Makers of small gearboxes need a needle roller bearing for a 3/4 in shaft in a 1 in housing bore. There is only about 3 mm between shaft and housing, yet the gear forces are high. The shaft is hardened and ground and has a chamfered end. Something else locates it endwise. The housing is a plain steel bore without groove or shoulder, so the bearing has to hold itself there. Fitters push it in with a flat-faced tool and slide the shaft in later, often after washing the parts, and no roller may drop out meanwhile. Gear oil arrives through a drilling in the housing. Shaft seals are fitted elsewhere.

The maker is a general rolling-bearing works. It turns, grinds, presses, cold forms, moulds and heat treats, and buys steel in every form, cages, seals, balls and lubricants.

| Item | Target or limit |
|---|---|
| Volume | 500,000 a year |
| Shaft, ABMA 18.2 inch series | 19.037 to 19.050 mm, 58 HRC or harder |
| Housing bore | 25.387 to 25.413 mm |
| Bearing length | 18.80 to 19.05 mm |
| Oil drilling | 3 mm, at mid-length, away from the load |
| Radial load and life | 5.5 kN at 1,000 rpm for 1,000 h (90 % survival) |
| Top speed, light load | 3,000 rpm |
| Running clearance on the shaft | 0.01 to 0.07 mm |
| Slope of shaft in housing | up to 0.4 mrad |
| Retention, shaft out | no roller lost, dry, in any attitude |
| Trade price | 15 dollars or less |

## Design

**Three millimetres for everything**

Half the difference between a 25.4 mm bore and a 19.05 mm shaft is 3.175 mm. The shaft is already hard and ground, so it can be the inner raceway, and an inner ring would only take room from the rollers. What remains is one outer ring and the rollers.

The life target is 1,000 h × 60 × 1,000 rpm = 60 million turns at 5.5 kN. I work the stresses at 6.5 kN, to leave a margin.

**A cage costs too much life**

A caged ring runs cooler and guides its rollers better. But with 1 mm bars between rollers of about 2.5 mm, only 19 fit on the pitch circle, where 27 fit side by side. The rating goes with the count to the power 3/4, so it drops from 20.6 to about 15.8 kN. Life at 5.5 kN is then (15.8/5.5)^(10/3) = 34 million turns, little more than half the target. I fill the ring with rollers and leave out the cage.

The ISO 281 rating of the full ring is about 85 × 13.7^(7/9) × 27^(3/4) × 2.493^(29/27) = 20.6 kN, where 85 is the geometry factor. Life at 5.5 kN is (20.6/5.5)^(10/3) = 82 million turns, or 1,360 h.

**A drawn ring or a turned one**

A turned outer ring with a ground raceway would be rounder by itself. It would also turn much of its steel into chips and need internal grinding between two ribs, 500,000 times a year. The price aim decides against it. A cup drawn from strip has its raceway sized by ironing, and the housing holds the thin wall round. The cost is that the raceway is only as true as the housing bore.

**How 27 rollers set the wall**

The bore under the rollers is 19.08 mm when mounted. Roller count, roller diameter and wall then follow from one another. With about 0.3 mm of total gap round the ring:

- 26 rollers are 2.60 mm across and leave a 0.56 mm wall.
- 27 are 2.493 mm across and leave 0.667 mm.
- 28 are 2.39 mm across and leave 0.77 mm.

I want 0.8 mm strip, because the flange that takes the fitting tool keeps that thickness. If drawing thins the wall to 0.72 mm, the 28-roller cup isn't ironed there at all. The 26-roller cup needs 30 % ironing for a gain of about 2 % in rating. With 27, ironing takes 17 % from full strip and still 7 % from a thinned wall, so it reaches the whole raceway.

The gap as built is 0.31 mm in all. Neighbours keep each other parallel, so it has to be small, but not so small that the ring binds.

**Holding the rollers when the shaft is out**

Plain rollers stuck in with grease could have a longer body and a higher rating. They would fall out after washing. So each roller has a thinner pin at both ends, and the cup has a lip reaching over the pins at both ends. The body shrinks to 13.7 mm, which the life target can bear.

Each lip stands 0.85 mm in from its flange. End float is 0.45 mm, so at least 0.40 mm of lip still covers the pin. Over the tolerances of cup width and roller length the float runs from 0.20 to 0.50 mm, and the cover is 0.35 mm at worst. The closest pin has 0.09 mm of radial play over its lip. That is more than the largest running clearance, so the pins carry nothing once the shaft is in.

Both lips open to 19.4 mm, 0.175 mm a side from a 19.05 mm shaft. Surplus oil leaves there.

**Two ends made differently**

The first lip is turned inward from the pierced floor of the cup. The other end has to stay open until the rollers are in. A separate closing ring would be one more piece to make and fix, so I curl the mouth instead. Its rim is thinned to 0.45 mm and left soft. The raceway ends 17.5 mm from the thick end, and the roller bodies never pass 16.8 mm, so they stay on hard steel while the rim remains fit to curl.

The wall narrows by 8 degrees toward the curl, which also leads the cup into the housing.

**Grip in a plain bore**

The free cup is 25.45 mm across, 0.037 to 0.063 mm larger than the housing. At the loose limit the hoop stress is 0.037/25.4 × 206,000 = 300 MPa. The pressure is 300 × 0.667/12.4 = 16 MPa on some 1,240 mm² of seat, and with friction of 0.1 the cup resists about 2 kN endwise. This takes the housing as rigid.

**Steel for the cup**

The most loaded roller carries about 5 × 6,500/27 = 1,204 N, or 88 N for each mm of body. That gives a contact stress of about 1,700 MPa on the shaft and 1,510 MPa on the cup's raceway, so both surfaces must be fully hard. The curl needs a steel that forms, so the cup is 16MnCr5, drawn soft and then case hardened.

The case is thin, about 0.13 mm. Just under it the contact still causes about 0.24 × 1,510 = 360 MPa, and at the tight limit the press fit adds up to 510 MPa of hoop stress. The alloy is there for a strong core.

**Rollers by the million**

The yearly need is 27 × 500,000 = 13.5 million rollers. They are cropped from 100Cr6 wire and their pins formed cold, so pins and shoulders taper to leave the die. They are hardened through, ground to length, centreless ground and superfinished.

The cup's width already uses 0.25 mm of the 0.30 mm spread in end float. Roller length has to hold 0.05 mm, which cold forming doesn't, so both ends are ground.

At a slope of 0.4 mrad the end of a body, 6.85 mm from its middle, is 2.7 microns off line. The last 2.5 mm at each end of the body therefore falls away by 3 microns.

**Oil**

One 2.3 mm hole at mid-width meets the 3 mm drilling. It is pierced while the cup is soft, and its outer edge is rounded. It takes 17 % of the line contact from a roller passing over it, so it belongs on the unloaded side, where the drilling is. Strip, wire and rust-preventing oil are bought; no finished parts are.

**Order of assembly**

1. Stand the open cup on its thick flange.
2. Feed in 27 rollers, lower pins behind the first lip.
3. Put in a plug so that the ring can't collapse.
4. Curl the rim over the upper pins and take the plug out.
5. Check the count and free running, gauge the bore in a ring gauge, then oil and wrap.

**Check against the brief**

- **Load and life:** met by calculation for an aligned shaft, 1,360 h at 5.5 kN; with the slope, to be tested.
- **Length:** met, 19.05 mm +0 / -0.25.
- **Housing and shaft:** met on the nominal cup, with interference at both housing limits.
- **Oil drilling:** not yet met. The hole is at mid-length, but the cup has no groove outside, so the fitter must line up its oil hole with the drilling. Nothing on the flange shows where the hole is once the cup goes in, so the oil feed isn't assured until a mark does.
- **Running clearance:** 0.017 to 0.056 mm over the housing and shaft limits. Scatter of wall and rollers comes on top, and each counts twice. Together they may take 0.007 mm at the tight end and 0.014 mm at the loose end, so their tolerances have to be set to fit before release, and the clearance is to be tested.
- **Top speed:** to be tested. At 3,000 rpm the set orbits at 1,330 rpm and neighbouring rollers rub at about 3.3 m/s, so the oil feed matters.
- **Slope:** to be tested, for edge stress and for skew. An unloaded roller may skew by an estimated 4.5 degrees. If that disturbs the running, the ring gap must shrink.
- **Retention:** met on the drawn sizes, with 0.35 mm of cover at worst float.
- **Price:** not costed. The drawn cup, the missing cage and inner ring, and the curled closure serve it. Grinding the roller ends works against it.
- **Volume:** served by press tools and cold forming.

Two weak spots remain. Nothing marks the end to press on, so the fitter has to recognise the thick flange opposite the necked end. That flange needs a stamped mark in line with the oil hole, and the model doesn't have this mark yet. And the free bearing measures 0.05 mm large, so its bore means something only in a ring gauge or a housing.

design.py (build123d, millimetres) builds the pieces and their assembly, and ends with product, the parts list, where each made piece names the folder of its shop programs. Its other words: bodies: what moves as one, the first standing still; joints: a tree, each at 0 in the pose drawn; couples: gears, screws, belts and cables; order: each copy with the way it comes from, and how far; show: about six seconds of the product at work; stands: false if it is held, hung or bolted down; mounted: what a wall, door or bench holds; set: formed after fitting; part_of: the larger machine; carries: the load of its use; yearly: how many are made in a year; spec: the ratings, loads, sizes and flows of such a product.

FILE: design.py
"""Drawn cup needle roller bearing: full complement, both ends open, one oil hole."""
import math

from build123d import *


# Cup; z runs from the thick flange, which takes the fitting tool, to the curled one
OUTSIDE_D = 25.4  # ABMA 18.2 inch series, for a housing bore of 25.387 to 25.413
BORE_D = 19.08  # under the rollers when mounted, for the 3/4 in shaft of ABMA 18.2
PRESS_FIT = 0.05  # the cup is made this much larger, and drawn here as the housing closes it
WIDTH = 19.05  # +0 / -0.25
STRIP = 0.8  # the thick flange keeps the strip's thickness; the wall is ironed a sixth thinner
CORNER_R = 1.4
OPENING_D = 19.4  # both lips clear a 3/4 in shaft
EDGE_R = 0.3
LIP_DEPTH = 1.65
LIP_TIP, LIP_ROOT = 0.35, 0.45  # a collar half as thick as the strip; its back slopes like the pins
LIP_ROOT_R = 0.2
RIM = 0.45  # the mouth is thinned from inside so that it curls
RIM_START, RIM_STEP_L = 17.5, 0.5  # where the raceway ends, and its ramp down to the rim
NECK_ANGLE, NECK_BLEND_R = 8, 8  # the wall runs smoothly into the curl
CURL_R, CURL_EDGE_R = 1.1, 0.6
CURL_TIP, CURL_ROOT = 0.3, 0.4  # the curled lip
CURL_DEPTH = 1.3
OIL_HOLE_D, OIL_HOLE_EDGE_R = 2.3, 0.15
OIL_HOLE_Z = WIDTH / 2
OIL_HOLE_ANGLE = 135

# Rollers
ROLLERS = 27
RING_GAP = 0.3  # all round the mounted ring, so that neighbours keep each other parallel
BODY_L = 13.7
RELIEF, RELIEF_L, RELIEF_R = 0.003, 1.5, 1000  # the body falls away toward each end, against edge stress
SHOULDER_L, SHOULDER_R = 0.7, 0.2
PIN_ROOT_D, PIN_TIP_D = 1.3, 1.1
PIN_ROOT_R, PIN_EDGE_R = 0.5, 0.1
END_FLOAT = 0.45  # 0.2 to 0.5 over the tolerances of the width and of the rollers' length, +0 / -0.05
FIRST_ROLLER_ANGLE = 11

OUTSIDE_R = OUTSIDE_D / 2
OPENING_R = OPENING_D / 2
CHORD = math.sin(math.pi / ROLLERS)  # from roller to roller, for each mm of pitch diameter
ROLLER_D = round((BORE_D * CHORD - RING_GAP / ROLLERS) / (1 - CHORD), 3)
RACE_R = BORE_D / 2 + ROLLER_D
WALL = OUTSIDE_R - RACE_R
PITCH_R = RACE_R - ROLLER_D / 2
RIM_Z = RIM_START + RIM_STEP_L
ROLLER_L = WIDTH - STRIP - RIM - END_FLOAT
ROLLER_Z = STRIP + (END_FLOAT + ROLLER_L) / 2

# The two faces of the thick flange, from its lip out to the wall
FLANGE_OUTSIDE = [(OPENING_R, 0, EDGE_R), (OUTSIDE_R, 0, CORNER_R)]
FLANGE_INSIDE = [(OPENING_R + LIP_TIP, LIP_DEPTH), (OPENING_R + LIP_ROOT, STRIP, LIP_ROOT_R), (RACE_R, STRIP, CORNER_R - STRIP)]
# Half a roller, from its middle outward: the relieved body, then the root of the pin
BODY = [(ROLLER_D / 2, 0), (ROLLER_D / 2, BODY_L / 2 - RELIEF_L, RELIEF_R), (ROLLER_D / 2 - RELIEF, BODY_L / 2, SHOULDER_R)]
PIN_ROOT = (PIN_ROOT_D / 2, BODY_L / 2 + SHOULDER_L, PIN_ROOT_R)


def section(*corners):
    """A sketch on the XZ plane from its corners: (r, z), or (r, z, radius) where it is rounded."""
    with BuildSketch(Plane.XZ) as outline:
        Polygon(*[corner[:2] for corner in corners], align=None)
        for r, z, radius in (corner for corner in corners if len(corner) == 3):
            fillet(outline.vertices().sort_by_distance((r, z))[0], radius)
    return outline.sketch


def neck_r(z):
    """The outside radius of the cup where it narrows toward the curl."""
    return OUTSIDE_R - (z - RIM_START) * math.tan(math.radians(NECK_ANGLE))


def make_cup():
    with BuildPart() as cup:
        # Outside: thick flange, seat, neck, curled flange
        revolve(section(
            *FLANGE_OUTSIDE, (OUTSIDE_R, RIM_START, NECK_BLEND_R),
            (neck_r(WIDTH), WIDTH, CURL_R), (OPENING_R, WIDTH, CURL_EDGE_R)), Axis.Z)
        # Raceway and thinned rim, with a ring channel for the pins behind each lip
        revolve(section(
            (OPENING_R, LIP_DEPTH), *FLANGE_INSIDE, (RACE_R, RIM_START), (neck_r(RIM_Z) - RIM, RIM_Z),
            (neck_r(WIDTH - RIM) - RIM, WIDTH - RIM, CURL_R - RIM), (OPENING_R + CURL_ROOT, WIDTH - RIM, LIP_ROOT_R),
            (OPENING_R + CURL_TIP, WIDTH - CURL_DEPTH), (OPENING_R, WIDTH - CURL_DEPTH)), Axis.Z, mode=Mode.SUBTRACT)
        # Oil hole, its outer edge rolled in by the punch
        with Locations(Plane.YZ.offset(OUTSIDE_R)), Locations((0, OIL_HOLE_Z)):
            Hole(OIL_HOLE_D / 2, depth=2 * WALL)
        fillet(cup.edges(Select.LAST).filter_by_position(Axis.X, OUTSIDE_R - WALL / 2, OUTSIDE_D), OIL_HOLE_EDGE_R)
    return cup.part


def make_roller():
    with BuildPart() as roller:
        # Half the body, a shoulder and an end pin
        revolve(section((0, 0), *BODY, PIN_ROOT, (PIN_TIP_D / 2, ROLLER_L / 2, PIN_EDGE_R), (0, ROLLER_L / 2)), Axis.Z)
        mirror(about=Plane.XY)
    return roller.part


LYING = Pos(0, 0, OUTSIDE_R) * Rot(-90, 0, 0)
ROLLER_PLACES = [LYING * Pos(0, 0, ROLLER_Z) * place for place in PolarLocations(PITCH_R, ROLLERS, -FIRST_ROLLER_ANGLE)]

if __name__ == "__main__":
    roller = make_roller()
    assembly = Compound(children=[
        LYING * Rot(0, 0, -OIL_HOLE_ANGLE) * make_cup(),  # Cup-1
        *[place * roller for place in ROLLER_PLACES],  # Roller
    ])

# The rollers are loose, with end float, between raceway, lips and neighbours
AXIS = [0, 1, 0]
SPINNING = range(2, ROLLERS + 1)
SPINS_PER_ORBIT = -2 * RACE_R / ROLLER_D
ROLLING = {"drive": "spin 2", "friction": True, "planet": True}
WORKING_LOAD = 6500  # N, under a third of the ISO 281 rating of 20.6 kN

product = {
    "name": "Drawn cup needle roller bearing 3/4 x 1 x 3/4 in",
    "yearly": 500000,
    "pieces": {
        "Cup": {"folder": "cup", "material": "case-hardening steel 16MnCr5", "finish": "steel", "set": True},
        "Roller": {"folder": "roller", "material": "bearing steel 100Cr6", "finish": "steel"},
    },
    "bodies": {"cup": ["Cup-1"], "roller set": ["Roller-1"], **{f"roller {n}": [f"Roller-{n}"] for n in SPINNING}},
    "joints": [
        {"name": "orbit", "type": "hinge", "on": "cup", "moves": "roller set", "at": [0, ROLLER_Z, OUTSIDE_R], "axis": AXIS},
        *[{"name": f"spin {n}", "type": "hinge", "on": "roller set", "moves": f"roller {n}",
           "at": ROLLER_PLACES[n - 1].position, "axis": AXIS} for n in SPINNING],
    ],
    "couples": [
        {"follows": "orbit", "ratio": 1 / SPINS_PER_ORBIT, "between": ["Roller-2", "Cup-1"], **ROLLING},
        *[{"follows": f"spin {n}", "ratio": 1, "between": [f"Roller-{n}", "Cup-1"], **ROLLING} for n in SPINNING[1:]],
    ],
    "order": [{"put": ["Cup-1"]}, *[{"put": [f"Roller-{n + 1}"], "from": AXIS, "travel": 25} for n in range(ROLLERS)]],
    "show": [{"move": {"spin 2": 360 * SPINS_PER_ORBIT}, "seconds": 6, "steady": True}],
    "carries": [{"on": [f"Roller-{n}" for n in range(6, 12)], "newtons": WORKING_LOAD}],
    "spec": {"size": [OUTSIDE_D, WIDTH, OUTSIDE_D], "grams": 26},
    "stands": False,
    "mounted": ["Cup-1"],
    "part_of": "gearbox",
}
